Subject: 1:14 six-wheel-drive tractor for our club range

Hello,

We supply model truck clubs and run a chain of specialist shops. Our members pull heavy trailers over gravel and wet grass, and the road trucks we sell dig themselves in. We want a ready-to-run, radio-controlled 6x6 semi-trailer tractor in 1:14. It should have a bonnet, a long cab, twin tyres at the rear, working lamps, and doors and a bonnet that open. We expect to take 200 a year. This is a premium product: buyers look at the underside too, and price comes after quality.

Our trailers have a 6 mm kingpin and are 180 mm wide. The coupling plate must stand 132 mm above the floor, carry 10 kg and let the trailer pitch 12 degrees each way. The tractor carries two spare wheels, which must come off with a trailer coupled.

With that load it should climb a 1 in 5 slope without overheating, at a crawl below 1 m/s. On hard, level ground it should also keep up with a brisk walk, 2 m/s. It must pull away when one wheel on each axle has no grip. A 20 mm kerb under one rear axle must not lift the other. It should turn within a 2.5 m circle. It won't wade.

Ready to drive it may weigh 8 kg. With the spares on, it must fit our carrying case, 750 x 250 x 300 mm inside.

It must take the packs we stock: 11.1 V, 5200 mAh, 138 x 44 x 34 mm, with an XT60 plug. One charge should give half an hour of hard driving. Our transmitters have six channels, and the truck must stop driving if the signal is lost. Our wheels fit 12 mm hexagons with M4 nuts.

Clubs do their own repairs. The gearbox should come out with hand tools and the cab left on.

Regards,
Purchasing, model trucks

---

## What 10 kg does to a 7 kg truck

I plan for 7.2 kg with its battery. Laden, that is 17.2 kg, or 169 N. The wheelbase to the middle of the tandem is 420.5 mm, and the coupling sits 36.5 mm ahead of that middle. So the front axle gets 98 × 36.5 / 420.5 = 9 N of the payload. With half the truck's own weight in front (assumed), the front axle carries 44 N and the tandem 125 N.

A 1 in 5 slope takes 33 N. Rolling drag on grass, at a coefficient of 0.1, takes 17 N more, so the truck needs 50 N of thrust without a break, before any drag from the trailer's own wheels.

## Four choices that set the layout

| Question | Chosen | Alternative | Why it loses |
|---|---|---|---|
| Rear axles over a kerb | leaf pack rocking on a trunnion, each side | four separate springs | Unladen, each carries 9 N and must extend 10 mm, so its rate stays below 0.9 N/mm. The payload's 22 N then sinks it 25 mm |
| Crawl and walk | two gears | one ratio | Geared for the walk it gives 20 N of the 50 N; geared for the crawl it stops at 0.8 m/s |
| Drive between axles | geared together, a lock in each axle | centre differential | It needs a lock of its own, and all six channels are taken |
| Cab and other nylon pieces | printed in powder | injection moulding | 24 shapes would each need a mould for 200 trucks a year |

## Two speeds from one ring gear

A 540 motor of 35 turns gives about 0.045 N m continuously and 14,500 rpm free. Two planetary stages share a ring of 60 teeth. Suns of 12 and 30 teeth give 6:1 and 3:1. A sliding gear takes the first carrier (high) or the second (low). Transfer gears of 17, 18 and 32 teeth and a bevel stage of 12:32 follow.

- Low is 18 × 1.88 × 2.67 = 90:1, which is 160 rpm or 0.82 m/s on 98 mm tyres.
- High is 30:1, which is 2.47 m/s free.
- Continuous thrust in low is 0.045 × 90 × 0.8 × 0.9 / 0.049 = 60 N, against the 50 N needed.

Dogs seldom line up when the driver shifts. The servo therefore moves a slider that floats between two springs, and the gear follows when it can. Butted dogs are pressed with 3.6 N, which is 0.036 N m on the 10 mm horn, against 0.07 rated.

There is no slipping clutch. The laden tyres slip at 169 × 0.8 × 0.049 = 6.6 N m, while a stalled motor could bring 0.2 × 90 × 0.8 × 0.9 = 13 N m to the axles. A 15 A fuse ends a stall, which draws 28 A.

## Locks that wait for their dogs

A 1.5 N spring pushes a sleeve on the half shaft's flats into dogs on the differential case. A cord in a lined sheath holds it open. One micro servo works the front lock and another the rear pair, so steering, throttle, shift, two lock channels and lamps fill the six channels. The rear pair asks 2 × 1.2 N × 5 mm = 0.012 N m before friction. I estimate 0.03 to 0.06 N m after the sheaths' bends.

## Keeping the rear tyres down

Each pack has four leaves, 8 × 1 mm, and swings 12° each way between stops. Over 115 mm between the axles that is 115 × sin 12° = 24 mm. Each leaf end carries up to 31 N. At the U-bolts, 50 mm inboard, the stress is 31 × 50 / (4 × 1.33) = 290 MPa, which leaves spring steel room for shocks. A V rod above each axle and two rods below locate it. The leaf ends only ride on pins, so the axles can roll.

The front axle has leaf packs, two dampers with 20 mm of stroke and an anti-roll bar.

## Steering a loaded front axle

The wheel's middle is 21 mm outside the kingpin. Scrubbing on the spot takes about 44 × 0.8 × 0.021 = 0.74 N m. At its peak of 0.88 N m, which it holds for short spells, the servo gives 0.88 × 32 / 23 = 1.22 N m through its 23 mm horn and the 32 mm arms. The inner wheel turns 30°. The bumper's corner then sweeps a circle of about 2.05 m.

## A frame made of threads

Two steel channels, 18 × 8 × 2.5 mm, see only about 5 MPa from the payload. The wall is set by the screws: 2.5 mm gives an M2.5 thread five turns, so most fittings need no nuts.

## Coupling and spare wheels

The plate has a 7 mm slot for the kingpin. A sprung jaw closes behind the pin, which pushes it aside on a 25° ramp. The plate tilts 15° each way.

The spares sit on 80 mm arms. Stowed, they span 227 mm. Swung out, each wheel's inner edge is 92 mm from the centre line, just outside a 180 mm trailer, and one M3 screw frees it.

## Pieces, materials, processes

| Pieces | Material | Process | What it asks of the shape |
|---|---|---|---|
| Rails | S235 channel | sawn, drilled in a jig | one section throughout |
| Crossmembers, axle housings, hubs, gear case | aluminium 6061-T6 | milled | pockets a cutter can reach |
| Axle tubes, pinion housings, rims | aluminium 6061-T6 | turned, then milled | round, with stepped seats |
| Half shafts | 42CrMo4 | turned, milled, hardened, ground | stock left on the fits |
| Transfer gears | 16MnCr5 | hobbed, case-hardened, ground | run-out for the hob |
| Planets; ring | brass; C45 | hobbed; milled and broached | a clear way through the ring |
| Leaves | spring steel | laser-cut, rolled | constant thickness |
| Floor; flaps | DC01 | laser-cut; also folded | open bends |
| Tyres, 12 a truck | natural rubber | moulded | tread in four segments |
| Cab, bonnet, wings | PA12 | powder-printed, painted | 2 mm walls |

Bought parts include the motor, servos, radio, speed controller, bevel and differential gears, ball bearings, ball ends, foam tyre inserts and screws.

## Leads and lock cords

The battery lies under the bonnet in a bay of 142 × 45 × 40 mm and slides out forward over a 4 mm lip. The controller, receiver and lamp board sit on the cab floor. Leads pass through lined openings and run inside the rails. The ways through the crossmembers are 9 × 6 mm inside their bushes, so plugs pass.

Soldered straight through, the motor's leads would need an iron whenever the gearbox comes out. So each has a 3.5 mm plug rated at 40 A, against the 28 A of a stall. The sockets are glued to the crossmember ahead of the motor, and the plugs pull out downward.

## Building and repairing it

Axles and gearbox are built as units. The rails close on the crossmembers, then the tandem, front axle, gearbox and drive shafts go in from below. Tanks, coupling, cab, rack and wheels follow.

For repair, the exhaust comes off the right rail, and the side plate with the shift servo off the left one, since the servo's horn stands in the gearbox's way. Then the two shafts at the transfer case come off, the motor's two plugs are pulled out, and four M3 screws let the gearbox drop between the rails.

## Check against the brief

The model that follows still lacks the shorter rails and the other changes asked for below. They hold up its release, and so does the question about width, since a "no" changes the tyres and rims, front and rear.

| Target | Verdict |
|---|---|
| 10 kg on the coupling | met for the rails (5 of S235's 235 MPa) and rear springs (290 MPa, where hardened strip takes over 1,000); the rest to be tested on rough ground |
| Coupling at 132 mm, 6 mm kingpin | met unladen; it sinks by an estimated 3 mm under the payload. If the buyer means 132 mm laden, the pedestals must grow by that |
| Pitch 12° | missed with a flat-bottomed trailer: the plate tilts 15°, but the trailer's floor meets the rails' rear ends at 6° (18 mm over 168 mm). The rails must end 84 mm behind the coupling (18 / tan 12° = 84.7), with the flaps and lamps on a lower tail, whose room over the rear axle has to be worked out. Nose down, a trailer that reaches more than 67 mm ahead of its kingpin meets screw heads on the rails, 14.4 mm below the plate's top (14.4 / tan 12° = 67.7), so the buyer's trailers must be measured |
| Spares off with a trailer coupled | met with the trailer straight behind, by 2 mm a side; at an angle it gets in the way, so the arms must grow unless the buyer allows straightening up first |
| 1 in 5, laden | 60 N against 50 N, but the 10 N left pull only 17.2 × 10 / 50 = 3.4 kg on the trailer's own wheels. The buyer must give that weight; more needs a lower gear or a stronger motor. Motor heat to be tested |
| Crawl below 1 m/s | met, 0.82 m/s |
| Walk at 2 m/s | 2.47 m/s free, about 2.2 laden; to be tested |
| One wheel without grip on each axle | met, three locks: the other wheels grip with 169 / 2 × 0.8 = 68 N on dry ground, or about 25 N on wet grass (at 0.3), against 17 N of drag |
| 20 mm kerb | met, 24 mm |
| 2.5 m circle | 2.05 m by geometry; tandem scrub to be tested |
| 8 kg | 7.2 kg is planned but not shown; the pieces' masses must be added up |
| Carrying case | met, 674 × 227 × 273 mm |
| Battery | met, 142 × 45 × 40 mm of room; the plug is drawn to the XT60's 16 × 8 mm |
| Half an hour | 5.2 Ah × 0.8 / 7 A = 36 min; to be tested |
| Six channels; stop on lost signal | channels met, all six used; the stop isn't shown: the receiver's failsafe must be set to neutral and tried |
| 12 mm hexagons, M4 nuts | met, 12 mm and M4 as drawn |
| Lamps, doors and bonnet | met; headlamps and red tail lamps light, doors open 70° and the bonnet 90° |
| Gearbox out, cab on | met with hand tools; the motor's leads part at plugs that are reached from below |
| Gravel and wet grass | bearings are shielded, but cross joints and electronics aren't sealed; the joints need fresh grease after wet runs, the electronics need a splash cover, and the whole is to be tested |
| 1:14 look | cab 167 mm wide is right; 227 mm over the rear tyres is 3.2 m at full size, too wide. Question to the buyer: may it stay? Matching the 180 mm trailers would take 47 mm off, and 19 mm off the 199 mm over the front tyres, with narrower tyres and less grip |
| Premium price | not costed |

Weak spots still open:

- The twin tyres stand only 0.7 mm apart and may touch when laden; narrower tyres or a thicker spacer must part them.
- The inner tyres pass the lower rods' screws by an estimated 1 mm when the two sides rock fully against each other; this gap must be worked out with its tolerances.
- The front leaves reach an estimated 850 to 960 MPa at full bump; their fatigue life must be worked out.
- The rear lock servo has little to spare if the sheaths get dirty; it needs a stronger type or sealed sheaths.
- The coupling doesn't tilt sideways, so a trailer's roll goes into the frame; it needs a roll joint, or a sum for the frame's twist.

design.py (build123d, millimetres) builds the pieces and their assembly, and ends with product, the parts list, where each made piece names the folder of its shop programs. Part 1 of 5:

FILE: design.py
"""157: a 1:14 radio-controlled 6x6 tractor. x to the right, y forward from the rear axle, z up from the floor."""
from collections import defaultdict
from math import acos, asin, atan, atan2, cos, degrees, hypot, pi, radians, sin, sqrt, tan

from build123d import *


# Fits and clearance holes
RUN, PRESS, LEAD = 0.05, 0.02, 0.3
CLEAR = {1.6: 1.8, 2: 2.2, 2.5: 2.7, 3: 3.2, 4: 4.3}
PITCH = {1.6: 0.35, 2: 0.4, 2.5: 0.45, 3: 0.5, 4: 0.7}
PILOT = 1.8  # for 2.2 tapping screws
GRINDING_STOCK = 0.2  # on the diameter of hardened fits
COARSE_M2 = 2.6  # ISO 273 coarse, for holes that lie far apart in a printed piece
FLAT_PLAY = 0.1  # across milled or bought flats in a broached yoke
GLUE_LINE = 0.2  # of epoxy round a spigot in a raw tube

# Wheels
TYRE_D, TYRE_W, TREAD_DEPTH, TREAD_PITCHES = 98, 33, 2.3, 30
RIM_D, RIM_SEAT_D, RIM_W, RIM_HOLES, RIM_CIRCLE = 49.5, 45, 28, 10, 28
RIM_DISH, RIM_DISC, RIM_WEB, RIM_CUP_D, RIM_BOSS_D = 2.5, 3, 2.5, 16, 19
INSERT_D, INSERT_W = 89, 25  # the foam ring in each tyre
HEX, HEX_L = 12, 6.5  # the usual 12 mm wheel hexagon
INNER_WHEEL_X, OUTER_WHEEL_X, FRONT_WHEEL_X = 63.5, 97, 83
AXLE_Z, MIDDLE_Y, FRONT_Y = TYRE_D / 2, 115, 478
BOGIE_Y = MIDDLE_Y / 2

# Frame
RAIL_X, RAIL_TOP, RAIL_H, RAIL_W, RAIL_T = 30, 114, 18, 8, 2.5
RAIL_REAR, RAIL_FRONT, RAIL_EDGE = -74, 576, 0.4
RAIL_LOW, RAIL_Z, WEB_X, FLANGE_X = RAIL_TOP - RAIL_H, RAIL_TOP - RAIL_H / 2, RAIL_X - RAIL_T, RAIL_X - RAIL_W / 2
MEMBER_H, FOOT_T = RAIL_H - 2 * RAIL_T - 1, 3.5
MEMBER_Y, MEMBER_SCREWS = (156, 440, 567), (-3.5, 3.5)
REAR_MEMBER_Y, REAR_FACE_Y = -53, -70
BRACE_Y, BRACE_SCREWS = 31, (-14, 14)
SPARE_HOLES_Y = range(-9, 42, 10)
BUMPER_Y, BUMPER_X = 592, 90

# Flaps and lamps
FLAP_X, FLAP_W, FLAP_T, FLAP_SCREWS = 78, 65, 1, (-14, 8)
ROD_Z, ROD_OFFSET, ROD_END = 102, 9, 93
LAMP_X, LAMP_Z, LAMP_W, LENS_W, LENS_H = 75, 93.5, 38.5, 12, 6

# Tanks, deck and rack
TANK_Y, TANK_L, TANK_W, TANK_R, TANK_TOP, TANK_CAP, TANK_WALL = 237, 118, 45, 8, 110, 4, 2
TANK_POST, STRAP_Y, STRAP_T, LINER_T, FILLER = 4.5, (-42, 42), 0.5, 0.5, (11.5, -26)
TANK_X, TANK_Z, STRAP_HALF = RAIL_X + TANK_POST + TANK_W / 2, TANK_TOP - TANK_W / 2, TANK_W / 2 + LINER_T
DECK_X, DECK_BAR_X, DECK_BAR_Y, BAR = (-61, 38), (-76, 52), (209, 250), 6
RACK_Y, RACK_BASE_Y, RACK_Z, RACK_TOP, RACK_BAR_X = 314, (291, 317), 126, 210, 87
RACK_SCREWS_Y, RACK_FOOT_X, RACK_HEAD_X, RACK_PLATE_SCREWS = (296, 305), 67, 22.5, (-33, -9, 9, 33)
ARM_PIVOT, ARM_L, ARM_SPREAD, ARM_STOWED, SPARE_Y = (92, 107), 80, 52, 110, 291
ARM_Y, ARM_T, BRACKET_SCREWS = 311.2, 5, (75, (299.5, 307.5))
EXHAUST_Y, EXHAUST_L, EXHAUST_SCREWS = 325, 52, (7, 19)
AIR_TANK_Y, AIR_TANK_Z, SIDE_PLATE_SCREWS = (364, 383, 402), 82, (335, 395)

# Fifth wheel
FIFTH_Y, FIFTH_TOP, FIFTH_UNDER, FIFTH_PIVOT_Z, FIFTH_TILT = 94, 132, 127, 123.3, 15
KINGPIN_SLOT, JAW_TRAVEL = 7, 7  # for a trailer's 6 mm kingpin
FIFTH_SCREW_X, PEDESTAL_SCREWS, FIFTH_SCREWS, RUNNER_SCREWS = 33.5, (-9, 9), (-25, 19, 30), (-25, 69)
JAW_COVER_SCREWS, JAW_RAMP = ((9, -21), (22, -12.5)), 25

# Axles
BANJO_R, BANJO_BORE, BANJO_Y, BANJO_X, FLANGE_T, FLANGE_CIRCLE = 22.5, 37, 9, 32, 2.5, 41
TUBE_D, TUBE_START, SEAT_SCREW_Z, SHAFT_D, FLATS = 15, 10.5, 11, 5, 4
MOUNT_SCREWS = [(x, y) for x in (-8, 8) for y in (-4.5, 4.5)]
BEVEL_MODULE, CROWN_TEETH, PINION_TEETH = 1, 32, 12
DIFF_MODULE, SIDE_TEETH, SPIDER_TEETH, CASE_CIRCLE, CASE_FACE = 0.8, 14, 10, 18.4, 5.6
PINION_BACK, PINION_NOSE, YOKE_L, YOKE_D, YOKE_GAP = 17, 30, 12, 11, 6
HUB_D, HUB_SHOULDER, SIDE_HUB_D, SIDE_HUB_END, CROSS_PIN_D, THROUGH_PIN_HOLE = 6, 7, 7, 8.5, 3.5, 2.03
LOCK_X, LOCK_TRAVEL, LEVER_PIVOT = 27.5, 2.2, (26.4, 11)
KINGPIN_X, STEER_ARM, KINGPIN_BUSH_L = 62, (-2, 32), 4.4
REAR_HUB_X, FRONT_HUB_X = (x + RIM_WEB - HEX_L for x in (INNER_WHEEL_X, FRONT_WHEEL_X))

# Suspension
BALL_W, ROD_END_L, STUD_L, RELIEF, RELIEF_D = 7, 12, 5, 1.5, 2.3
LEAF_X, LEAF_W, LEAF_T, LEAF_R, LEAF_CROWN, LEAF_HALVES = 38, 8, 1, 260, 73.5, (70, 49, 42, 35)
TRUNNION_Z, BOGIE_SWING, U_BOLT_Y, U_BOLT_X, HANGER_SCREWS = 62, 12, 7.5, 5.2, (-20, 20)
UPPER_BALL, UPPER_PIVOT = 30, (13, 14, 89)  # height over the axle; x, y from the trunnion, z
LOWER_BALL, LOWER_BALL_X, LOWER_PIVOT = -19, 36, (30.5, 11.5, 40)
APEX_ARM, PILLOW_D, TIE_SCREWS_Y = 17, 8, (-3.8, 3.8)
SPRING_X, SPRING_T, SPRING_R, SPRING_SWEEP, SPRING_SCREWS, PAD_Z = 37.5, 0.6, 110, 20, (-4.5, 4.5), 17.6
FRONT_ROLL, ROLL_CENTRE, SHACKLE_SWING = 6, PAD_Z + 9, (-9, 21)
DAMPER_STROKE, DAMPER_L, DAMPER_LOW, DAMPER_TOP_X, POST_L = 20, 67, (46, 13.5, 11), 44.5, 8
SWAY_Y, SWAY_D, SWAY_ARM, SWAY_POST, SWAY_SCREWS = 410, 2, 75, (46, -5), (-4.5, 4.5)
SERVO_AT, SERVO_HORN, SERVO_POST_SCREWS = (-10, 528, 78), 23, (-12, 12)
HORN_SET, SERVO_SWING = 7, 43  # the horn stands off square, so that the wheels lock alike both ways

# Gearbox and transfer case, from the case's joint face on the motor's axis
CASE_Y, MOTOR_Z, CASE_R, CASE_LUG_Y = 308, 91, 19.5, (4.5, 13.5)
GEAR_MODULE, SLIDING_TEETH, IDLER_TEETH, OUTPUT_TEETH = 0.8, 17, 18, 32
PLANET_MODULE, RING_TEETH, SUN_TEETH, PLANET_TEETH = 0.5, 60, (12, 30), (24, 15)
IDLER_Z = -GEAR_MODULE * (SLIDING_TEETH + IDLER_TEETH) / 2
OUTPUT_Z = IDLER_Z - GEAR_MODULE * (IDLER_TEETH + OUTPUT_TEETH) / 2
ORBIT = [PLANET_MODULE * (s + p) / 2 for s, p in zip(SUN_TEETH, PLANET_TEETH)]
RING_Y, MOTOR_Y, RING_CIRCLE, MOTOR_SCREWS = (18, 31.8), 43, 41, (-12.5, 12.5)  # a 540 motor's face, with room for a shaft of 16
SPIGOT_L, SPIGOT_D, SPIGOT_FIT, PLATE_EARS_Y, MOTOR_SHAFT_L = 1.2, (35, 33), 0.03, 37.8, 15
CASE_LUG_X, CASE_BRACKET_Y, CASE_BRACKET_SCREW = RAIL_X - RAIL_W - 0.5, (-10, 18), -5
FORK_ROD, SHIFT_TRAVEL, SHIFT_SERVO_Y, MICRO_HORN, MICRO_SCREWS = (-13.5, -19), 4.2, 336.5, 10, (-8.5, 19.5)
OUTPUT_JOINTS_Y = (-24.5, 24.5)

# Cab: y from its rear wall, z from the floor
CAB_Y, CAB_X, CAB_FLOOR, CAB_EAVE, CAB_EAVE_X, CAB_ROOF, CAB_ROOF_X, WALL = 320, 83.5, 116, 226, 78, 242, 54, 2
CAB_WAIST, CAB_NOSE, SCREEN_FOOT, SCREEN_HEAD_Y, ROOF_FRONT = 190, 144, 186, 131, 123
WALL_SCREWS = [(s * x, z) for s in (1, -1) for x, z in ((79, 127.5), (60.5, 230))]
CAB_SCREWS = [(s * x, y) for s in (1, -1) for x, y in ((78, 38), (52, 138.5))]
REAR_WINDOW, ANTENNA_AT, SNORKEL_AT = (12, 60.5, 197, 223), (43, 114), (82, 150)
DOOR_HINGE, DOOR_HINGE_Z, DOOR_SWING, DOOR_CATCH = (85.7, 131.5), (146, 170), 70, (56, 154)
MIRROR_X, MIRROR_Y, MIRROR_Z, MIRROR_BOSS_X, KERB_MIRROR_Y = 100, 114, (176, 220), (87, 83), 80
HOOD_HINGE, HOOD_NOSE, HOOD_FOOT, HOOD_X = (259, 121), 264, 118, (72, 60)
WING_X, WING_SCREWS, HEADLAMP_AT, WING_SLANT = 93, ((88, 122), (72, 232)), (76.5, 255.5, 126), 20
BATTERY_LIP, BATTERY_WAY_Z = 4, 165  # the pack lifts over the box's low front, and slides out under the bulkhead
BATTERY_ROOM, BATTERY_Y, BOX_SCREWS = (45, 142, 40), 181, [(s * 33, y) for s in (-1, 1) for y in (118, 232)]
FLOOR_SCREWS_Y, SEAT_AT, STEP_Y, STEP_SCREWS = (15, 95, 240), (50, 70), 68, (-11, 11)
TRAY_SCREWS, LOCK_SERVO_X, LOCK_SERVO_Y, LOCK_HORN, BOARD_AT, BOARD_SCREWS = ((-20.8, 36), (20.8, 36)), 9, 14.5, 5, (52, 20), (-15, 15)
BATTERY_STRAP_Y, SHELF_Z, PLUG_AT, FUSE_AT, HOOD_CATCH = 215, 142, (33, 185), (38, 158), (67.5, 150.5)
CABLE_SLOT_X, CABLE_SLOT_Y, CABLE_HOLE_X, MAT_T, CONTROLLER_Y, RECEIVER_AT = 19.2, (48, 66), 14.5, 1, 60, (-52, 20)
PLUG_WAY, BUSH_WALL = (9, 6), 0.6  # passes a servo's plug, 8 x 2.7, and a JST PH plug, 5.8 x 4.5

ADD, CUT, KEEP = Mode.ADD, Mode.SUBTRACT, Mode.INTERSECT
X, Y, Z = Vector(1, 0, 0), Vector(0, 1, 0), Vector(0, 0, 1)
SIDES = (-1, 1)


# Sketches. A corner is (u, v) or (u, v, radius); u and v are the two axes that the sketch's normal leaves, in the order x, y, z.

def polar(r, angle, centre=(0, 0)):
    return centre[0] + r * cos(radians(angle)), centre[1] + r * sin(radians(angle))


def bolt_circle(d, count, start=0):
    return [polar(d / 2, start + 360 * k / count) for k in range(count)]


def face_of(runs):
    """The face inside lines (two points) and arcs (three)."""
    face = Face(Wire([(Edge.make_line if len(run) == 2 else Edge.make_three_point_arc)(*run) for run in runs]))
    return face if face.normal_at().Z > 0 else -face


def outline(corners):
    """A face through the corners, each rounded by its radius."""
    points, ends = [Vector(*c[:2]) for c in corners], []
    for k, (corner, p) in enumerate(zip(corners, points)):
        if len(corner) < 3 or not corner[2]:
            ends.append([p])
            continue
        back, on = (points[k - 1] - p).normalized(), (points[(k + 1) % len(points)] - p).normalized()
        half = acos(back.dot(on)) / 2
        reach, rise = corner[2] / tan(half), corner[2] / sin(half) - corner[2]
        ends.append([p + back * reach, p + (back + on).normalized() * rise, p + on * reach])
    runs = [run for before, here in zip(ends[-1:] + ends, ends) for run in ([before[-1], here[0]], here)]
    return face_of(run for run in runs if (run[0] - run[-1]).length > 1e-6)


def oblong(u0, u1, v0, v1, r=0):
    return [(u0, v0, r), (u1, v0, r), (u1, v1, r), (u0, v1, r)]


def both_sides(half):
    """The corners of a right half, and their mirror images."""
    return [*half, *((-c[0], *c[1:]) for c in reversed(half) if c[0])]


def mirrored(corners, side):
    return [(side * c[0], *c[1:]) for c in corners]


def turned_by(corners, angle, shift=(0, 0)):
    return [(*polar(hypot(*c[:2]), degrees(atan2(c[1], c[0])) + angle, shift), *c[2:]) for c in corners]


def circles(d, *centres):
    with BuildSketch() as sketch:
        with Locations(*(centres or [(0, 0)])):
            Circle(d / 2)
    return sketch.sketch


def slot(a, b, width):
    r, length = width / 2, hypot(b[0] - a[0], b[1] - a[1])
    return turned_by(oblong(-r, length + r, -r, r, r), degrees(atan2(b[1] - a[1], b[0] - a[0])), a)


def plug_way(wider=0, u=0, v=0):
    half = (PLUG_WAY[0] - PLUG_WAY[1]) / 2
    return slot((u - half, v), (u + half, v), PLUG_WAY[1] + 2 * wider)


def hexagon(across_flats, r=0):
    return [(*p, r) for p in bolt_circle(across_flats / cos(pi / 6), 6)]


def double_d(play=0, flat_play=None):
    """The section of a 5 mm shaft with two flats; flat_play, where the flats have more room than the round."""
    with BuildSketch() as sketch:
        Circle((SHAFT_D + play) / 2)
        Rectangle(2 * SHAFT_D, FLATS + (flat_play or play), mode=KEEP)
    return sketch.sketch


def strip(path, t, r):
    """The section of sheet t thick that lies left of the path, bent at inside radius r."""
    points, near, far = [Vector(*p) for p in path], [], []
    ways = [(b - a).normalized() for a, b in zip(points, points[1:])]
    for p, before, after in zip(points, ways[:1] + ways, ways + ways[-1:]):
        normal, turn = Z.cross(before + after).normalized(), before.cross(after).Z
        q = p + normal * t / normal.dot(Z.cross(after))
        radii = (0, 0) if abs(turn) < 1e-9 else (r + t, r) if turn > 0 else (r, r + t)
        near.append((p.X, p.Y, radii[0]))
        far.append((q.X, q.Y, radii[1]))
    return near + far[::-1]


def leaf_section(t, moves):
    """A leaf, alike on both sides of u = 0, its underside starting at v = 0. A move is a length, or (angle, radius of the middle line)."""
    p, heading, lower, upper = (0, t / 2), 0, [], []
    for move in moves:
        if isinstance(move, tuple):
            angle, r = move
            side = 90 if angle > 0 else -90
            centre = polar(r, heading + side, p)
            stations = [(polar(r, heading - side + angle * f, centre), heading + angle * f) for f in (0, 0.5, 1)]
        else:
            stations = [(p, heading), (polar(move, heading, p), heading)]
        p, heading = stations[-1]
        lower.append([polar(t / 2, h - 90, q) for q, h in stations])
        upper.append([polar(t / 2, h + 90, q) for q, h in stations])
    return face_of([(s * u, v) for u, v in run] for s in SIDES for run in [*lower, *upper, [lower[-1][-1], upper[-1][-1]]])


def flank(teeth, module, pressure, backlash, radii):
    """Half the angle that an involute tooth takes up at each radius."""
    involute = lambda a: tan(a) - a
    base = teeth * module / 2 * cos(radians(pressure))
    at_base = (pi / 2 - backlash / module) / teeth + involute(radians(pressure))
    return [degrees(at_base - involute(acos(min(base / r, 1)))) for r in radii]


def toothed(teeth, side, phase=0):
    """A face with that many teeth; side is one flank, (radius, half angle) from the root to the tip."""
    runs = []
    for k in range(teeth):
        middle = phase + 360 * k / teeth
        up, down = ([polar(r, middle + s * a) for r, a in side] for s in SIDES)
        runs += [up[:-2], up[-3:], [up[-1], down[-1]], down[:-4:-1], down[-3::-1], [down[0], polar(side[0][0], middle + 360 / teeth - side[0][1])]]
    return face_of(run for run in runs if len(run) > 1)


BACKLASH = 0.1  # of a module, off each tooth


def spur_side(teeth, module, inside=False):
    """The flank of a 20 degree spur tooth, or of the gap in a ring gear."""
    r = teeth * module / 2
    root, tip = (r - 0.8 * module, r + 1.25 * module) if inside else (r - 1.25 * module, r + module)
    base = r * cos(radians(20))
    radii = [root, r, tip] if root > base else [root, base, r, tip]
    return list(zip(radii, flank(teeth, module, 20, BACKLASH * module * (-1 if inside else 1), radii)))


def spur(teeth, module):
    return toothed(teeth, spur_side(teeth, module))


# Features of the piece that is being built

def sketch_plane(axis, at):
    return {"x": Plane.YZ.offset(at), "y": Plane.XZ.offset(-at), "z": Plane.XY.offset(at)}[axis]


def pad(axis, a, b, *shapes, mode=ADD):
    """Extrudes the sketches along the axis from a to b."""
    faces = [face for shape in shapes for face in (sketch_plane(axis, a) * (outline(shape) if isinstance(shape, list) else shape)).faces()]
    extrude(faces, amount=abs(b - a), dir={"x": X, "y": Y, "z": Z}[axis] * (1 if b > a else -1), mode=mode)


def pocket(axis, a, b, *shapes):
    pad(axis, a, b, *shapes, mode=CUT)


def holes(axis, a, b, d, *centres):
    pocket(axis, a, b, circles(d, *centres))


def spin(profile, mode=ADD, at=Location()):
    """Revolves the corners (radius, z) about z."""
    revolve((at * Plane.XZ.location * outline(profile)).faces(), Axis.Z.located(at), mode=mode)


def seat(axis, mouth, floor, d, *centres):
    """Bores with a lead-in."""
    holes(axis, mouth, floor, d, *centres)
    way = {"x": X, "y": Y, "z": Z}[axis] * (1 if floor > mouth else -1)
    for centre in centres or [(0, 0)]:
        spin([(0, 0), (d / 2 + LEAD, 0), (d / 2, LEAD), (0, LEAD)], CUT, place(*sketch_plane(axis, mouth).from_local_coords(centre), up=way))


def stepped(start, *steps, bore=0, lead=LEAD, heel=True):
    """The profile of a shaft or bush: steps of (diameter, z where it ends), with a lead-in at its end and at its heel."""
    corners, z = [], start
    for d, end in steps:
        corners += [(d / 2, z), (d / 2, end)]
        z = end
    if lead:
        (r0, z0), (r1, z1) = corners[0], corners[-1]
        corners = [*([(r0 - lead, z0), (r0, z0 + lead)] if heel else corners[:1]), *corners[1:-1], (r1, z1 - lead), (r1 - lead, z1)]
    return [(bore / 2, start), *corners, (bore / 2, z)]


def flats(a, b, across=FLATS, out=5):
    """Two flats, facing y, on a shaft along z."""
    pocket("z", a, b, *(oblong(-out, out, s * across / 2, s * out) for s in SIDES))


def bevel_teeth(teeth, mate, module, a, b, phase=0):
    """Keeps what lies within straight bevel teeth of 25 degrees whose apex is the origin."""
    cone, distance = atan2(teeth, mate), module * hypot(teeth, mate) / 2
    r = distance * tan(cone)
    radii = [r - 1.15 * module, r, r + 0.85 * module]
    halves = flank(teeth / cos(cone), module, 25, BACKLASH * module, radii)
    side = [(tan(cone + atan((q - r) / distance)), h / cos(cone)) for q, h in zip(radii, halves)]
    loft([Pos(0, 0, z) * toothed(teeth, [(q * z, h) for q, h in side], phase) for z in (a, b)], ruled=True, mode=KEEP)


def wire(points, d, r):
    """A round wire through the points, bent at centre-line radius r."""
    with BuildLine() as path:
        FilletPolyline(*points, radius=r)
    start = Plane(points[0], z_dir=Vector(points[1]) - Vector(points[0]))
    sweep((start * circles(d)).faces(), path=path.wire())


def place(x=0, y=0, z=0, up=Z, along=None):
    """A place with the piece's z along up and its x along along."""
    if along is None:
        along = Y if abs(up.X) > 0.9 else X
    return Plane((x, y, z), x_dir=along - up * along.dot(up) / up.dot(up), z_dir=up).location


# Frame

EYE_R = 2.85
SPRING_EYE = (8 + SPRING_R * sin(radians(SPRING_SWEEP)) + 9 * cos(radians(SPRING_SWEEP)) - EYE_R * sin(radians(SPRING_SWEEP)),
              PAD_Z + 2.5 * SPRING_T + SPRING_R * (1 - cos(radians(SPRING_SWEEP))) + 9 * sin(radians(SPRING_SWEEP)) + EYE_R * cos(radians(SPRING_SWEEP)))
HANGER_Y, SHACKLE_Y, TOWER_Y, EYE_Z = FRONT_Y + SPRING_EYE[0], FRONT_Y - SPRING_EYE[0], FRONT_Y + DAMPER_LOW[1], AXLE_Z + SPRING_EYE[1]
PLATE_SCREWS, TANK_SCREW_Z = (-4.5, 4.5), 101


def rail(side):
    """An 18 x 8 channel with its back outward; the origin is on the back, at half height over the rear axle."""
    inward, flange, half = -side, side * (FLANGE_X - RAIL_X), RAIL_H / 2
    web = [(CLEAR[2.5], [y + k for y in (REAR_MEMBER_Y, *MEMBER_Y) for k in MEMBER_SCREWS] + [BRACE_Y + k for k in BRACE_SCREWS] + [CASE_Y + CASE_BRACKET_SCREW]),
           (CLEAR[3], [SHACKLE_Y, *(CASE_Y + k for k in CASE_LUG_Y)]),
           (2.5, [y + k for y in (HANGER_Y, TOWER_Y) for k in PLATE_SCREWS] + ([EXHAUST_Y + k for k in EXHAUST_SCREWS] if side > 0 else list(SIDE_PLATE_SCREWS)))]
    top = [(2.4, SPARE_HOLES_Y), (2.5, RACK_SCREWS_Y), (2, [*(FIFTH_Y + k for k in RUNNER_SCREWS), *DECK_BAR_Y, *(CAB_Y + k for k in FLOOR_SCREWS_Y)])]
    bottom = [(2.5, [BOGIE_Y + k for k in HANGER_SCREWS] + [SERVO_AT[1] + k for k in SERVO_POST_SCREWS]), (2, [SWAY_Y + k for k in SWAY_SCREWS])]
    with BuildPart() as part:
        pad("y", RAIL_REAR, RAIL_FRONT, oblong(0, inward * RAIL_W, -half, half))
        chamfer([e for e in part.edges().filter_by(Axis.Y, reverse=True) if abs(e.center().X) < RAIL_W - RAIL_T], RAIL_EDGE)  # on the sawn ends
        pocket("y", RAIL_REAR, RAIL_FRONT, oblong(inward * RAIL_T, inward * RAIL_W, RAIL_T - half, half - RAIL_T))
        for d, row in web:
            holes("x", 0, inward * RAIL_T, d, *((y, 0) for y in row))
        holes("x", 0, inward * RAIL_T, 2.5, *((TANK_Y + k, TANK_SCREW_Z - RAIL_Z) for k in STRAP_Y))
        for end, rows in ((half, top), (-half, bottom)):
            for d, row in rows:
                holes("z", 0, end, d, *((flange, y) for y in row))
    return part.part


def make_left_rail():
    return rail(-1)


def make_right_rail():
    return rail(1)


def end_threads(rows, depth=7):
    for s in SIDES:
        holes("x", s * WEB_X, s * (WEB_X - depth), 2.5, *((y, 0) for y in rows))


def make_crossmember():
    with BuildPart() as part:
        pad("z", -MEMBER_H / 2, MEMBER_H / 2, both_sides([(12, -3.5, 10), (20, -7, 6), (WEB_X, -7), (WEB_X, 7), (20, 7, 6), (12, 3.5, 10)]))
        end_threads(MEMBER_SCREWS)
        holes("y", -7, 7, 3, (-6, 0), (6, 0))  # for the bumper
        pocket("y", -7, 7, *(plug_way(BUSH_WALL + RUN, s * CABLE_HOLE_X) for s in SIDES))  # for cables and their plugs
    return part.part


TOW_SCREWS = ((-7.5, -5), (7.5, -5))


def make_rear_member():
    face = REAR_FACE_Y - REAR_MEMBER_Y
    with BuildPart() as part:
        pad("z", -RAIL_H / 2, MEMBER_H / 2, both_sides([(WEB_X, face), (WEB_X, 7), (22.2, 7), (22.2, face + 4, 2), (12, face + 4, 10), (5, face + 7, 10)]))
        pocket("y", face, 7, *(oblong(s * 21.8, s * WEB_X, -RAIL_H / 2, -MEMBER_H / 2) for s in SIDES))
        holes("y", face, face + 7, 6, (-14, -3.5), (14, -3.5))
        holes("y", face, face + 3, 2.4, (-19.8, -4), (19.8, -4))
        pocket("y", face, face + 2, slot((-6.5, 4), (6.5, 4), 2), *(slot((s * 23.2, -3), (s * 25.5, -3), 2.2) for s in SIDES))
        holes("y", face, face + 2, 1.2, *((s * x, 1) for s in SIDES for x in (23, 25.5)))
        holes("y", face, face + 7, 2, *TOW_SCREWS)
        end_threads(MEMBER_SCREWS, WEB_X - 22.2)
    return part.part


def make_tow_jaw():
    with BuildPart() as part:
        pad("y", -2, 0, oblong(-10, 10, -8, 2.5, 1.6))
        pad("z", -7, 2, both_sides([(5, -1), (3.8, -12, 3.2)]))
        pocket("x", -6, 6, oblong(-16, -4.5, -4.7, -0.3))
        holes("z", -7, 2, 2.5 - PRESS, (0, -8.3))
        holes("y", -2, 0, CLEAR[2], *TOW_SCREWS)
    return part.part


def make_frame_brace():
    with BuildPart() as part:
        pad("z", -MEMBER_H / 2, MEMBER_H / 2, both_sides([(15.5, -7, 4), (22.5, -18), (WEB_X, -18), (WEB_X, 18), (22.5, 18), (15.5, 7, 4)]))
        pocket("y", -18, 18, oblong(-22.5, 22.5, -MEMBER_H, MEMBER_H / 2 - 3))
        pocket("z", 0, MEMBER_H, *(slot((s * 5, 0.5), (s * 15.5, 0.5), 5) for s in SIDES))
        for floor, d in ((0, 2.4), (MEMBER_H / 2 - 1, 5)):
            holes("z", floor, MEMBER_H, d, *((s * 19.3, -6.5) for s in SIDES))
        end_threads(BRACE_SCREWS, WEB_X - 22.5)
    return part.part


def make_bumper():
    # The origin is on the front face, at the rails' half height
    reach = MEMBER_Y[2] + 3.5 - BUMPER_Y
    with BuildPart() as part:
        pad("z", -13, 11, both_sides([(62, 0, 8), (BUMPER_X, -10, 3), (BUMPER_X, -22), (BUMPER_X - 4, -22), (BUMPER_X - 4, -14, 2.5), (60, -7, 8)]))
        pad("z", -13, 5, both_sides([(18, -6), (18, -7), (13.8, -7, 2.5), (10, reach + 1), (7.9, reach)]))
        pocket("y", -2, 0, oblong(-12, 12, -10.5, -4.5, 1.6))
        for s in SIDES:
            pocket("y", -2, 0, *(slot((s * 41, z), (s * 56, z), 3.2) for z in (-6.4, -2, 2.4)))  # lamp grille
            pocket("y", -2, 0, *(slot((s * x, -8), (s * x, 3), 3.2) for x in (25.4, 30.6)))  # both sides of a tow lug
        holes("y", reach, 0, CLEAR[3], (-6, 0), (6, 0))
        holes("y", reach + 7, 0, 6, (-6, 0), (6, 0))
    return part.part


# Flaps and tail lamps

def make_flap_bracket():
    with BuildPart() as part:
        pad("z", 0, 5, [(-7, -3.5, 2), (3, -3.5), (ROD_OFFSET - 2, -7, 2), (ROD_OFFSET + 4, -7, 3), (ROD_OFFSET + 4, 3.5, 3), (-7, 3.5, 2)])
        holes("z", 0, 5, CLEAR[2.5], *((k, 0) for k in MEMBER_SCREWS))
        holes("z", 0, 5, 4, (ROD_OFFSET, ROD_Z - RAIL_Z))
    return part.part


def make_flap_rod():
    with BuildPart() as part:
        spin(stepped(0, (4 + PRESS, 5), (5, ROD_END - RAIL_X)))
        pocket("z", 12, ROD_END, oblong(-3, 3, 2, 3))
        holes("y", -3, 3, 2, *((0, FLAP_X + k - RAIL_X) for k in FLAP_SCREWS))
    return part.part


def flap(path, side):
    """Sheet whose face y = 0 lies on the rod; the origin is at the rod's height."""
    with BuildPart() as part:
        pad("x", -FLAP_W / 2, FLAP_W / 2, strip(path, FLAP_T, 2))
        pad("y", -20, 20, oblong(-FLAP_W / 2, FLAP_W / 2, min(z for _, z in path), 30, 1.5), mode=KEEP)
        holes("y", -2, 2, CLEAR[2], *((side * k, 0) for k in FLAP_SCREWS))
    return part.part


def rear_flap(side):
    lamp = side * (LAMP_X - FLAP_X)
    with BuildPart() as part:
        add(flap([(0, -35), (0, 5.5), (7.5, 11.5)], side))
        pocket("y", -2, 2, plug_way(BUSH_WALL + RUN, lamp, LAMP_Z - ROD_Z))  # for the lamp's lead and its plug
    return part.part


def make_left_flap():
    return rear_flap(-1)


def make_right_flap():
    return rear_flap(1)


SPLASH_PATH = [(-6, 7), (0, 4.5), (0, -40)]


def make_left_splash_plate():
    return flap(SPLASH_PATH, -1)


def make_right_splash_plate():
    return flap(SPLASH_PATH, 1)


def make_tail_lamp():
    """Hooded housing with guard bars; y = 0 lies on the flap, and the hood covers the flap's screws. Only the red chamber is lit: the other two are for show."""
    chambers = [((k - 0.5) * LENS_W + 0.4, (k + 0.5) * LENS_W - 0.4) for k in (-1, 0, 1)]
    with BuildPart() as part:
        pad("x", -LAMP_W / 2, LAMP_W / 2, [(0, -4.2), (0, 11.7), (-3.4, 11.7, 2), (-5.8, 6.5, 2), (-5.8, -4.2, 0.8)])
        pocket("y", -4.9, 0, *(oblong(*ends, -LENS_H / 2 - 0.2, LENS_H / 2 + 0.2) for ends in chambers))
        pocket("y", -1.6, 0, oblong(-LENS_W, LENS_W, -2.7, 2.7))  # for the strip
        pocket("y", -6, -4.9, *(oblong(*ends, s * 0.4, s * (LENS_H / 2 + 0.2)) for s in SIDES for ends in chambers))
        pocket("y", -2, 0, oblong(1.2 - LAMP_W / 2, LAMP_W / 2 - 1.2, 4.4, 10.7))
    return part.part


def make_tail_lens():
    with BuildPart() as part:
        pad("z", 0, 2, oblong(0.55 - LENS_W / 2, LENS_W / 2 - 0.55, -LENS_H / 2, LENS_H / 2))
    return part.part


# Tanks, deck and side fittings

def tank_section(inset=0):
    half = TANK_W / 2 - inset
    return oblong(-half, half, -half, half, TANK_R - inset)


def tank(side):
    half = TANK_L / 2 - TANK_CAP
    with BuildPart() as part:
        pad("y", -half, half, tank_section())
        pocket("y", -half, half, tank_section(TANK_WALL))
        holes("x", 0, -side * TANK_W, 3.2, *((k, 0) for k in STRAP_Y))
        if side > 0:
            holes("z", 0, TANK_W, 4, FILLER)
    return part.part


def make_left_tank():
    return tank(-1)


def make_right_tank():
    return tank(1)


def make_tank_end():
    with BuildPart() as part:
        pad("z", 0, TANK_CAP, tank_section())
        fillet(part.edges().group_by(Axis.Z)[-1], 3)
        pad("z", -4, 0, tank_section(TANK_WALL + GLUE_LINE))
        pocket("z", -4, 1, tank_section(3.8))
    return part.part


def make_filler_cap():
    with BuildPart() as part:
        spin(stepped(-4, (4, 0), (6, 2), (9, 5), lead=0.5))
        holes("z", 2, 5, 4, *bolt_circle(11.4, 6))  # flutes
    return part.part


def make_tank_post():
    """z points away from the rail, y up from the tank's middle."""
    with BuildPart() as part:
        pad("z", 0, TANK_POST, oblong(-4, 4, -STRAP_HALF, STRAP_HALF))
        holes("z", 0, TANK_POST, CLEAR[2.5], (0, TANK_SCREW_Z - TANK_Z))
        holes("z", 2.5, TANK_POST, 5, (0, TANK_SCREW_Z - TANK_Z))
        holes("z", 0, TANK_POST, 3 - PRESS, (0, 0))
        for s in SIDES:
            holes("y", s * STRAP_HALF, s * (STRAP_HALF - 5), 2, (0, TANK_POST / 2))
    return part.part


def round_the_tank(start, half):
    return [(start, half), (half, half), (half, -half), (start, -half)]


def make_tank_strap():
    tail = -TANK_W / 2 - TANK_POST
    with BuildPart() as part:
        pad("y", -2.5, 2.5, strip(round_the_tank(tail, STRAP_HALF), STRAP_T, TANK_R + LINER_T))
        holes("z", -TANK_W, TANK_W, CLEAR[2], (tail + TANK_POST / 2, 0))
    return part.part


def make_strap_liner():
    with BuildPart() as part:
        pad("y", -3.5, 3.5, strip(round_the_tank(TANK_R - TANK_W / 2, TANK_W / 2), LINER_T, TANK_R))
    return part.part


def make_deck_bar():
    with BuildPart() as part:
        pad("x", *DECK_BAR_X, oblong(-BAR / 2, BAR / 2, -BAR / 2, BAR / 2))
        holes("z", -BAR, BAR, CLEAR[2], (-FLANGE_X, 0), (FLANGE_X, 0))
        spin([(0, 0), (1.55, 0), (1.55, 9), (0, 9.9)], CUT, place(DECK_BAR_X[0], up=X))  # for the ladder
    return part.part


DECK_SPAN, STUD_PITCH = DECK_BAR_Y[1] - DECK_BAR_Y[0], (9, 5.3)
DECK_STUDS = [(x, y) for row in range(7) for k in range(11)
              for x, y in [(DECK_X[0] + 4.5 + STUD_PITCH[0] * (k + row % 2 / 2), DECK_SPAN / 2 + STUD_PITCH[1] * (row - 3))] if x < DECK_X[1] - 3]


def make_deck():
    with BuildPart() as part:
        pad("z", 0, 1.5, oblong(*DECK_X, -BAR / 2, DECK_SPAN + BAR / 2, 1))
        pad("z", 1.5, 2, *(slot((x - 1.3, y), (x + 1.3, y), 2) for x, y in DECK_STUDS))
        holes("z", 0, 2, CLEAR[2], *((s * FLANGE_X, y) for s in SIDES for y in (0, DECK_SPAN)))
    return part.part


LADDER = [(7, 0, 0), (-10, 0, 0), (-10, 0, -55), (-10, DECK_SPAN, -55), (-10, DECK_SPAN, 0), (7, DECK_SPAN, 0)]


def make_ladder():
    with BuildPart() as part:
        wire(LADDER, 3, 4.5)
    return part.part


def make_exhaust_shield():
    """x = 0 lies on the rail, z = 0 is 1 above its half height."""
    half = EXHAUST_L / 2
    lid, grid = (0, -17), [(-20 + 5 * k + row % 2 * 2.5, -7 - 5 * row) for row in range(6) for k in range(9 - row % 2)]
    vents = [p for p in grid if hypot(p[0] - lid[0], p[1] - lid[1]) > 9.9]
    with BuildPart() as part:
        pad("y", -half, half, strip([(0, -8), (0, 5.8), (47, 5.8), (47, -42), (20, -42)][::-1], 1, 1))
        holes("x", 0, 1, CLEAR[2.5], *((k, -1) for k in EXHAUST_SCREWS))
        holes("x", 0, 1, 6.5, *((CASE_Y + k - EXHAUST_Y, -1) for k in CASE_LUG_Y))
        holes("x", 0, 1, 5.2, (CASE_Y + CASE_BRACKET_SCREW - EXHAUST_Y, -1))
        holes("x", 46, 47, 3.2, *vents, *((k, -1) for k in EXHAUST_SCREWS))
        with BuildSketch(mode=Mode.PRIVATE) as seam:  # a round lid is outlined by slits, not pressed
            for k in range(4):
                SlotArc(CenterArc(lid, 6.5, 12 + 90 * k, 66), 1.2)
        pocket("x", 46, 47, seam.sketch)
        holes("z", -42, -41, CLEAR[3], (30, -12), (30, 12))
    return part.part


def make_silencer():
    with BuildPart() as part:
        spin([(0, -23), (10, -23), (13, -20), (13, 20), (10, 23), (4, 23), (4, 34), (3, 34), (3, 24), (0, 24)])
        pocket("z", -23, 23, oblong(-8, 8, 12, 14))
        holes("y", 4, 13, 3, (0, -12), (0, 12))
    return part.part


SHIFT_SERVO_Z = MOTOR_Z + FORK_ROD[1] - MICRO_HORN


def make_side_plate():
    # Carries the air tanks and the shift servo; y and z from the servo's shaft
    y0, z0 = SHIFT_SERVO_Y, SHIFT_SERVO_Z
    with BuildPart() as part:
        pad("x", -2, 0, [(-12, -10, 2), (24, -10, 2), (34, 10, 6), (70, 10, 2), (70, 49, 2), (-9, 49, 2), (-12, 10, 4)])
        pocket("x", -2, 0, oblong(-6.2, 17.2, -6.2, 6.2))
        holes("x", -2, 0, 2, *((k, 0) for k in MICRO_SCREWS))
        holes("x", -2, 0, CLEAR[2.5], *((y - y0, RAIL_Z - z0) for y in SIDE_PLATE_SCREWS))
        holes("x", -2, 0, CLEAR[3], *((y - y0, AIR_TANK_Z - z0) for y in AIR_TANK_Y))
    return part.part


def make_air_tank():
    with BuildPart() as part:
        spin([(1.5, 0), (9, 0, 3), (9, 34, 4), (2, 36), (2, 37), (0, 37), (0, 9), (1.5, 9)])
    return part.part


# Rack and spare wheel arms

# The base ends where a stowed arm leans on it.
RACK_BASE_X = ARM_PIVOT[0] + (RACK_Z - ARM_PIVOT[1]) / tan(radians(ARM_STOWED)) - BAR / 2 / sin(radians(ARM_STOWED))
DIAGONAL_H = RACK_TOP - BAR - RACK_Z
DIAGONAL_LEAN = degrees(atan2(RACK_FOOT_X - RACK_HEAD_X, DIAGONAL_H))
DIAGONAL_SCREW = (RACK_HEAD_X + 4 * tan(radians(DIAGONAL_LEAN)), RACK_TOP - BAR - 4)
ARM_STOP = polar(BAR / 2 + 1.5, ARM_SPREAD + 90, polar(-7, ARM_SPREAD))


def make_rack_base():
    y0, y1 = (y - RACK_Y for y in RACK_BASE_Y)
    with BuildPart() as part:
        pad("z", -4, 0, oblong(-RACK_BASE_X, RACK_BASE_X, y0, y1))
        for s in SIDES:
            for x, rows, head in ((FLANGE_X, RACK_SCREWS_Y, 2.5), (*BRACKET_SCREWS, 1.5)):
                centres = [(s * x, y - RACK_Y) for y in rows]
                holes("z", -4, 0, CLEAR[2.5], *centres)
                holes("z", -head, 0, 5, *centres)
            holes("z", -4, 0, CLEAR[2], (s * RACK_FOOT_X, 0))
    return part.part


def make_rack_foot():
    with BuildPart() as part:
        pad("y", RACK_BASE_Y[0] - RACK_Y + 1, RACK_BASE_Y[1] - RACK_Y - 1, oblong(-4, 4, -4, 4))
        holes("z", -4, 4, CLEAR[2.5], *((0, y - RACK_Y) for y in RACK_SCREWS_Y))
    return part.part


DIAGONAL_L = hypot(RACK_FOOT_X - RACK_HEAD_X, DIAGONAL_H)


def make_rack_diagonal():
    """A mitred bar along z, from its foot."""
    mitre = BAR / 2 * tan(radians(DIAGONAL_LEAN))
    with BuildPart() as part:
        pad("y", -BAR / 2, BAR / 2, [(-BAR / 2, mitre), (BAR / 2, -mitre), (BAR / 2, DIAGONAL_L - mitre), (-BAR / 2, DIAGONAL_L + mitre)])
        holes("y", -BAR, BAR, 2, (0, DIAGONAL_L - 4 / cos(radians(DIAGONAL_LEAN))))
        with Locations(Rot(0, DIAGONAL_LEAN, 0)):
            Hole(1, 9)
    return part.part


def make_rack_bar():
    with BuildPart() as part:
        pad("x", -RACK_BAR_X, RACK_BAR_X, oblong(-BAR / 2, BAR / 2, -BAR / 2, BAR / 2))
        holes("y", -BAR, BAR, 2, *((x, 0) for x in RACK_PLATE_SCREWS))
    return part.part


def make_rack_plate():
    with BuildPart() as part:
        pad("y", -1.5, 0, oblong(-40, 40, -9.5, 3, 1))
        holes("y", -1.5, 0, CLEAR[2], *((x, 0) for x in RACK_PLATE_SCREWS), *((s * DIAGONAL_SCREW[0], DIAGONAL_SCREW[1] - RACK_TOP + BAR / 2) for s in SIDES))
    return part.part


def arm_bracket(side):
    """The origin is the pivot, on the face that the arm lies against."""
    top, screw = RACK_Z - 4 - ARM_PIVOT[1], BRACKET_SCREWS[0] - ARM_PIVOT[0]
    with BuildPart() as part:
        pad("y", -7.5, 0, mirrored([(-21, top), (-21, 5), (-10.5, 5, 2), (-10.5, -5.5, 2), (3.5, -4.5, 4), (5.5, 2, 4), (-7, top)], side))
        pad("y", -15, 0, mirrored(oblong(-21, -11, 5, top), side))
        holes("y", -7.5, 0, 3, (0, 0))
        holes("y", -7.5, 0, 3 - PRESS, (side * ARM_STOP[0], ARM_STOP[1]))
        holes("z", top - 7.5, top, 2.5, *((side * screw, y - ARM_Y + RUN) for y in BRACKET_SCREWS[1]))
    return part.part


def make_left_arm_bracket():
    return arm_bracket(-1)


def make_right_arm_bracket():
    return arm_bracket(1)


def make_spare_arm():
    with BuildPart() as part:
        pad("z", 0, ARM_T, slot((-7, 0), (ARM_L, 0), BAR), circles(9, (0, 0), (ARM_L, 0)))
        holes("z", 0, ARM_T, 5, (0, 0))
        holes("z", 0, ARM_T, CLEAR[3], (ARM_L, 0))
    return part.part


ARM_BUSH_L = ARM_T + 0.65


def make_arm_bush():
    # Its flange presses a wave washer on the arm
    with BuildPart() as part:
        spin(stepped(0, (5 - RUN, ARM_BUSH_L), (10, ARM_BUSH_L + 1), bore=3.1))
    return part.part


SPARE_POST_L = ARM_Y - SPARE_Y + RIM_WEB


def make_spare_post():
    with BuildPart() as part:
        spin(stepped(0, (9, SPARE_POST_L - 6), (HEX - 0.1, SPARE_POST_L)))
        holes("z", 0, 9, 3)
        holes("z", SPARE_POST_L - 8, SPARE_POST_L, 3)
    return part.part


# Fifth wheel: y from the kingpin

def make_coupling_runner():
    with BuildPart() as part:
        pad("z", -1, 1, [(22.5, -36), (25, -45), (30, -45), (36, -28, 3), (36, 52, 3), (30, 72, 2), (22.5, 72, 2)])
        holes("z", -1, 1, CLEAR[2], *((FLANGE_X, y) for y in RUNNER_SCREWS))
        holes("z", -1, 1, 2, *((FIFTH_SCREW_X, y) for y in FIFTH_SCREWS + PEDESTAL_SCREWS))
    return part.part


def make_coupling_base():
    with BuildPart() as part:
        pad("z", 0, 2, both_sides([(17, -22, 2), (17, -28, 1), (36.5, -28, 1), (36.5, 33, 1)]))
        holes("z", 0, 2, CLEAR[2], *((s * FIFTH_SCREW_X, y) for s in SIDES for y in FIFTH_SCREWS + PEDESTAL_SCREWS), *((s * FLANGE_X, RUNNER_SCREWS[0]) for s in SIDES))
    return part.part


PEDESTAL_X, FIFTH_BASE_Z = 24.6, RAIL_TOP + 4


def pedestal(side):
    """The origin is under the pivot, on the inner face."""
    pivot = FIFTH_PIVOT_Z - FIFTH_BASE_Z
    with BuildPart() as part:
        pad("z", 0, 2, oblong(0, side * 11.9, -12, 12))
        pad("x", 0, side * 4, oblong(-3.2, 3.2, 0, pivot), circles(6.4, (0, pivot)))
        holes("x", 0, side * 4, 3.1, (0, pivot))
        holes("z", 0, 2, CLEAR[2], *((side * (FIFTH_SCREW_X - PEDESTAL_X), y) for y in PEDESTAL_SCREWS))
    return part.part


def make_left_pedestal():
    return pedestal(-1)


def make_right_pedestal():
    return pedestal(1)


JAW_TIP, GROOVE_R = (-1.5, -4.25), 22
JAW_HEEL = JAW_TIP[1] - (KINGPIN_SLOT / 2 - JAW_TIP[0]) / tan(radians(JAW_RAMP))


def make_fifth_wheel():
    """z = 0 is the underside."""
    top, pivot, r = FIFTH_TOP - FIFTH_UNDER, FIFTH_PIVOT_Z - FIFTH_UNDER, KINGPIN_SLOT / 2
    heel = pivot - (FIFTH_PIVOT_Z - FIFTH_BASE_Z - 3 * sin(radians(FIFTH_TILT))) / cos(radians(FIFTH_TILT))  # the lugs' corners stop the tilt
    with BuildPart() as part:
        pad("z", 0, top, both_sides([(r, r, r), (r, -17, 30), (7, -38, 10), (13.5, -55, 1), (19.5, -55, 1), (30.3, -16, 30), (30.3, 32, 17)]))
        spin([(31, top), (60, top), (60, top - 5.5)], CUT, Pos(0, -8, 0))  # ramps
        holes("z", top - 0.5, top, 14, (0, 0))
        with BuildSketch(Plane.XY.offset(top)) as grooves:  # grease grooves
            for s in SIDES:
                SlotArc(CenterArc((0, 0), GROOVE_R, 90 - s * 38, -s * 120), 1.2)
                for angle in (52, -42):
                    add(outline(slot(*((s * u, v) for u, v in (polar(14, angle), polar(28, angle))), 1.2)))
            add(outline(slot(*(polar(GROOVE_R, 90 + s * 38) for s in SIDES), 1.2)))
        extrude(grooves.sketch, amount=-0.4, mode=CUT)
        pad("z", heel, 0, *(oblong(s * 20, s * (PEDESTAL_X - 0.6), -3, 3) for s in SIDES))
        holes("x", -PEDESTAL_X, PEDESTAL_X, 3 - PRESS, (0, pivot))
        pocket("z", 0, 1.7, oblong(0, 13, JAW_HEEL - 0.2, -3.2), oblong(0, 32, -5.8, -3.2), oblong(6, 9 + JAW_TRAVEL, JAW_HEEL - 3, -4, 0.8))
        pocket("z", 0, 3.1, oblong(10, 26, -9.9, -5.3, 0.8))
        holes("z", 0, top, 2, *JAW_COVER_SCREWS)
        holes("z", 0, top, 1.7, (-16, 10), (-5.3, 1.5), (11.5, -1.5))
    return part.part


def make_coupling_jaw():
    """A bar that closes the slot behind the kingpin. The kingpin pushes it aside by a ramp at 25 degrees to its path, which slides dry up to a friction of 0.6."""
    lug = JAW_HEEL - 2.3
    with BuildPart() as part:
        pad("z", 0, 1.5, [(JAW_TIP[0], -3.35), JAW_TIP, (KINGPIN_SLOT / 2, JAW_HEEL, 1), (6, JAW_HEEL), (6, lug, 0.8), (9, lug, 0.8), (9, -9.25), (11, -9.25), (11, -5.65),
                          (48.5, -5.65), (48.5, -10, 1.5), (54, -10, 1.5), (54, 1, 1.5), (48.5, 1, 1.5), (48.5, -3.35)])
        pocket("z", 0, 1.5, slot((51.25, -7.3), (51.25, -1.7), 2.4))
    return part.part


def make_jaw_cover():
    with BuildPart() as part:
        pad("z", -1, 0, [(5, -3.6), (5, -24, 1), (13, -24, 1), (28, -14, 1), (28, -3.6)])
        holes("z", -1, 0, CLEAR[2], *JAW_COVER_SCREWS)
    return part.part


def coil(outer, wire_d, length):
    with BuildPart() as part:
        spin(oblong(outer / 2 - wire_d, outer / 2, 0, length))
    return part.part


JAW_SPRING, LOCK_SPRING = (3, 0.3, 15), (6.7, 0.4, 5)  # outside, wire, fitted length


def make_jaw_spring():
    return coil(*JAW_SPRING)

# Wheels: z along the axle, from the tyre's middle

def across(corners):
    """Half a tyre's section, and its mirror image."""
    return corners + [(c[0], -c[1], *c[2:]) for c in reversed(corners)]


BEAD_Z, BEAD_T = RIM_W / 2 - 1.5, 2.2
BEAD_INSIDE = [(RIM_D / 2 + 1.8, BEAD_Z - BEAD_T), (RIM_D / 2 + 2.4, BEAD_Z)]


def make_tyre():
    """Two staggered rows of diamond blocks between two rows of shoulder blocks."""
    r, bead, half, flange = TYRE_D / 2, BEAD_Z, TYRE_W / 2, RIM_D / 2
    base, pitch = r - TREAD_DEPTH, 360 / TREAD_PITCHES
    diamond = [(0.6, -1), (4.3, 3.3), (3.9, 5.1), (0, 9.3), (-4.2, 4.6), (-2.5, 2)]  # round the tyre, across it
    shoulder = [(0.2, 7.6), (3.9, 11.8), (3, half), (-3.8, half), (-3.3, 11.5)]
    kerb_rib = [(39.2, half - 0.5), (39.5, half - 0.1), (40.3, half - 0.2), (40.6, half - 0.7)]
    with BuildPart() as blocks:
        for s in SIDES:
            for block, shift in ((diamond, 0), (shoulder, 0.5)):
                with PolarLocations(0, 1, (shift + (s > 0) / 2) * pitch):
                    add(extrude(Plane.YZ.offset(40) * outline([(s * u, s * v) for u, v in block]), amount=10, dir=X, mode=Mode.PRIVATE))
        spin(across([(base - 1.2, half - 4.5), (43.4, half - 1.9), (44, half - 0.8), (r - 0.7, half - 1.4), (r, 7)]), KEEP)
    with BuildPart() as part:
        spin(across([(RIM_SEAT_D / 2, bead), (flange + 0.2, bead), (flange + 0.6, bead + 1.6), (33, half + 0.4, 22), *kerb_rib, (43, half - 1), (base - 0.5, half - 2.6), (base, 7)]))
        spin(across([(RIM_SEAT_D / 2 - 1, bead - BEAD_T), *BEAD_INSIDE, (33.2, half - 1.6, 20), (base - 2, half - 3.4, 4)]), CUT)
        with PolarLocations(0, TREAD_PITCHES):
            add(blocks.part)
    return part.part


def make_tyre_insert():
    # A ring of closed-cell foam that carries the tread, as it lies in the tyre: the beads and shoulders press it in
    with BuildPart() as part:
        spin(across([(RIM_SEAT_D / 2, BEAD_Z - BEAD_T), *BEAD_INSIDE, (INSERT_D / 2, INSERT_W / 2, 4)]))
    return part.part


RIM_FACE = RIM_W / 2 - RIM_DISH
WHEEL_STUDS = bolt_circle(RIM_CIRCLE, RIM_HOLES)
DUAL_SCREWS, DUAL_GAP = WHEEL_STUDS[::2], OUTER_WHEEL_X - INNER_WHEEL_X - 2 * RIM_FACE


def rim(*rows):
    """rows: (diameter, centres) of the holes in its disc."""
    half, bed, flange, well, cup = RIM_W / 2, RIM_SEAT_D / 2, RIM_D / 2, RIM_SEAT_D / 2 - 2, RIM_CUP_D / 2
    with BuildPart() as part:
        spin([(2.1, -RIM_WEB), (well, -RIM_WEB), (well, 1 - half), (well + 1, -half), (flange - 0.4, -half), (flange, 0.4 - half), (flange, 1.5 - half), (bed, 1.5 - half),
              (bed, half - 1.5), (flange, half - 1.5), (flange, half - 0.4), (flange - 0.4, half), (well + 1, half), (well - 0.5, RIM_FACE), (cup + 1.5, RIM_FACE), (cup, RIM_FACE - 2),
              (cup, 2 * RIM_WEB), (2.1, 2 * RIM_WEB)])
        spin(oblong(RIM_BOSS_D / 2, well, -RIM_WEB, RIM_FACE - RIM_DISC), CUT)
        pocket("z", -RIM_WEB, RIM_WEB, hexagon(HEX + 0.1, 1.3))
        for d, centres in rows:
            holes("z", 0, half, d, *centres)
    return part.part


def make_single_rim():
    """For the front wheels and the spares."""
    return rim((2, WHEEL_STUDS))


def make_dual_rim():
    # Every other hole is tapped, so that two rims screw together face to face
    return rim((3, DUAL_SCREWS), (CLEAR[3], WHEEL_STUDS[1::2]))


def make_dual_spacer():
    with BuildPart() as part:
        spin(stepped(-4.5, (RIM_CUP_D - RUN, 0), (34, DUAL_GAP), (RIM_CUP_D - RUN, DUAL_GAP + 4.5), bore=12))
        holes("z", 0, DUAL_GAP, CLEAR[3], *DUAL_SCREWS)
    return part.part


def make_rear_hub_cap():
    r = RIM_BOSS_D / 2 + 0.2
    with BuildPart() as part:
        spin([(r, 0), (17, 0), (17, 1.5), (11, 1.5), (11, 13), (9.5, 14.5), (0, 14.5), (0, 12.5), (r, 12.5)])
        holes("z", 0, 1.5, CLEAR[3], *WHEEL_STUDS)
    return part.part


def make_front_hub_cap():
    with BuildPart() as part:
        spin([(0, 0), (17, 0), (17, 1.5), (10, 1.5), (9, 5, 1.5), (0, 5)])
        holes("z", 0, 1.5, CLEAR[2], *WHEEL_STUDS)
    return part.part


HUB_PIN_Z, HUB_PLAY, RACE_SHOULDER = 1.6, 0.2, 6.3


def make_wheel_hexagon():
    # The usual 12 mm hexagon. The wheel nut draws it onto the 2 mm cross pin, clear of the bearing
    with BuildPart() as part:
        pad("z", HUB_PLAY, 0.5, circles(HUB_SHOULDER + 0.4))
        pad("z", 0.5, HEX_L, hexagon(HEX, 1.4))
        holes("z", 0, HEX_L, HUB_D + 0.03)
        pocket("z", 0, HUB_PIN_Z + 1, oblong(-7, 7, -1.05, 1.05))
    return part.part


# Axles: the origin is the axle's centre; turned pieces lie along z at their distance from it

FLANGE_SCREWS = bolt_circle(FLANGE_CIRCLE, 6, 90)
BEARINGS = {"MR105": (5, 10, 4), "MR106": (6, 10, 3), "MR128": (8, 12, 3.5), "625": (5, 16, 5), "6700": (10, 15, 4)}
SEAT_FIT = 0.006  # within N7; it leaves the bearing its play
SEATS = {name: outside - SEAT_FIT for name, (_, outside, _) in BEARINGS.items()}
SEAT_D = SEATS["MR105"]
HUB_BEARING_W, HUB_LIP_D, PINION_HUB_Y = BEARINGS["MR106"][2], 9, PINION_BACK + BEARINGS["625"][2]
JOINT_Y = PINION_NOSE + 2.5 + YOKE_GAP


def make_axle_housing():
    with BuildPart() as part:
        pad("y", -BANJO_Y, BANJO_Y, both_sides([(15, -BANJO_R, 8), (30, -14, 6), (BANJO_X, -14), (BANJO_X, 14), (30, 14, 6), (15, BANJO_R, 3)]))
        for s in SIDES:
            seat("y", s * BANJO_Y, 0, BANJO_BORE)
            seat("x", s * BANJO_X, 0, TUBE_D)
            holes("y", s * BANJO_Y, s * 3, 2, *FLANGE_SCREWS)
            holes("x", s * BANJO_X, s * (BANJO_X - 7), 2.5, (0, SEAT_SCREW_Z), (0, -SEAT_SCREW_Z))
        holes("z", BANJO_R, BANJO_R - 4.8, 2, *MOUNT_SCREWS)
        holes("y", BANJO_Y, 2.8, 3, (-LEVER_PIVOT[0], LEVER_PIVOT[1]))
        pocket("y", BANJO_Y, 6, slot((-LOCK_X, 0), (LOCK_TRAVEL - LOCK_X, 0), 3))
    return part.part


def flange_corners():
    """The flange and spigot that cover and pinion housing share, from the inside outward."""
    spigot = (BANJO_BORE - RUN) / 2
    return [(10, PINION_BACK), (16.5, 11), (17, BANJO_Y - 1.2), (spigot - 0.3, BANJO_Y - 1.2), (spigot, BANJO_Y - 0.9), (spigot, BANJO_Y), (BANJO_R, BANJO_Y), (BANJO_R, BANJO_Y + FLANGE_T)]


def make_axle_cover():
    with BuildPart() as part:
        spin([(0, PINION_BACK), *flange_corners(), (18.3, BANJO_Y + FLANGE_T), (18, 15, 3), (15, 16.6), (14, 16.6), (13.6, 17.6), (9, 19.5, 8), (0, 19.5)])
        holes("z", BANJO_Y, BANJO_Y + FLANGE_T, CLEAR[2], *FLANGE_SCREWS)
    return part.part


def make_pinion_housing():
    """A 625 bearing behind the pinion's teeth and an MR128 on its yoke's hub, with a lip between them."""
    lip, top = 5.4, BANJO_Y + FLANGE_T
    with BuildPart() as bays:  # the room between the six ribs
        pad("z", top, PINION_NOSE, circles(2 * BANJO_R + 6))
        spin(stepped(top, (36.6, 14.5), (29, 19.5), (20, 24.5), (15.5, PINION_NOSE), lead=0), CUT)
        pocket("z", top, PINION_NOSE, *(turned_by(oblong(-30, 30, -1.1, 1.1), 60 * k) for k in range(3)))
    with BuildPart() as part:
        spin([*flange_corners(), (21, 15), (9, PINION_NOSE), (lip, PINION_NOSE), (lip, PINION_BACK)])
        seat("z", PINION_NOSE, PINION_NOSE - BEARINGS["MR128"][2], SEATS["MR128"])
        seat("z", PINION_BACK, PINION_HUB_Y, SEATS["625"])
        holes("z", PINION_BACK, PINION_HUB_Y + 0.5, 13.5)
        add(bays.part, mode=CUT)
        holes("z", BANJO_Y, top, CLEAR[2], *FLANGE_SCREWS)
    return part.part


FRONT_TUBE_END = KINGPIN_X - YOKE_L
SPRING_SEAT_X, INNER_BEARING_X = 35, 37
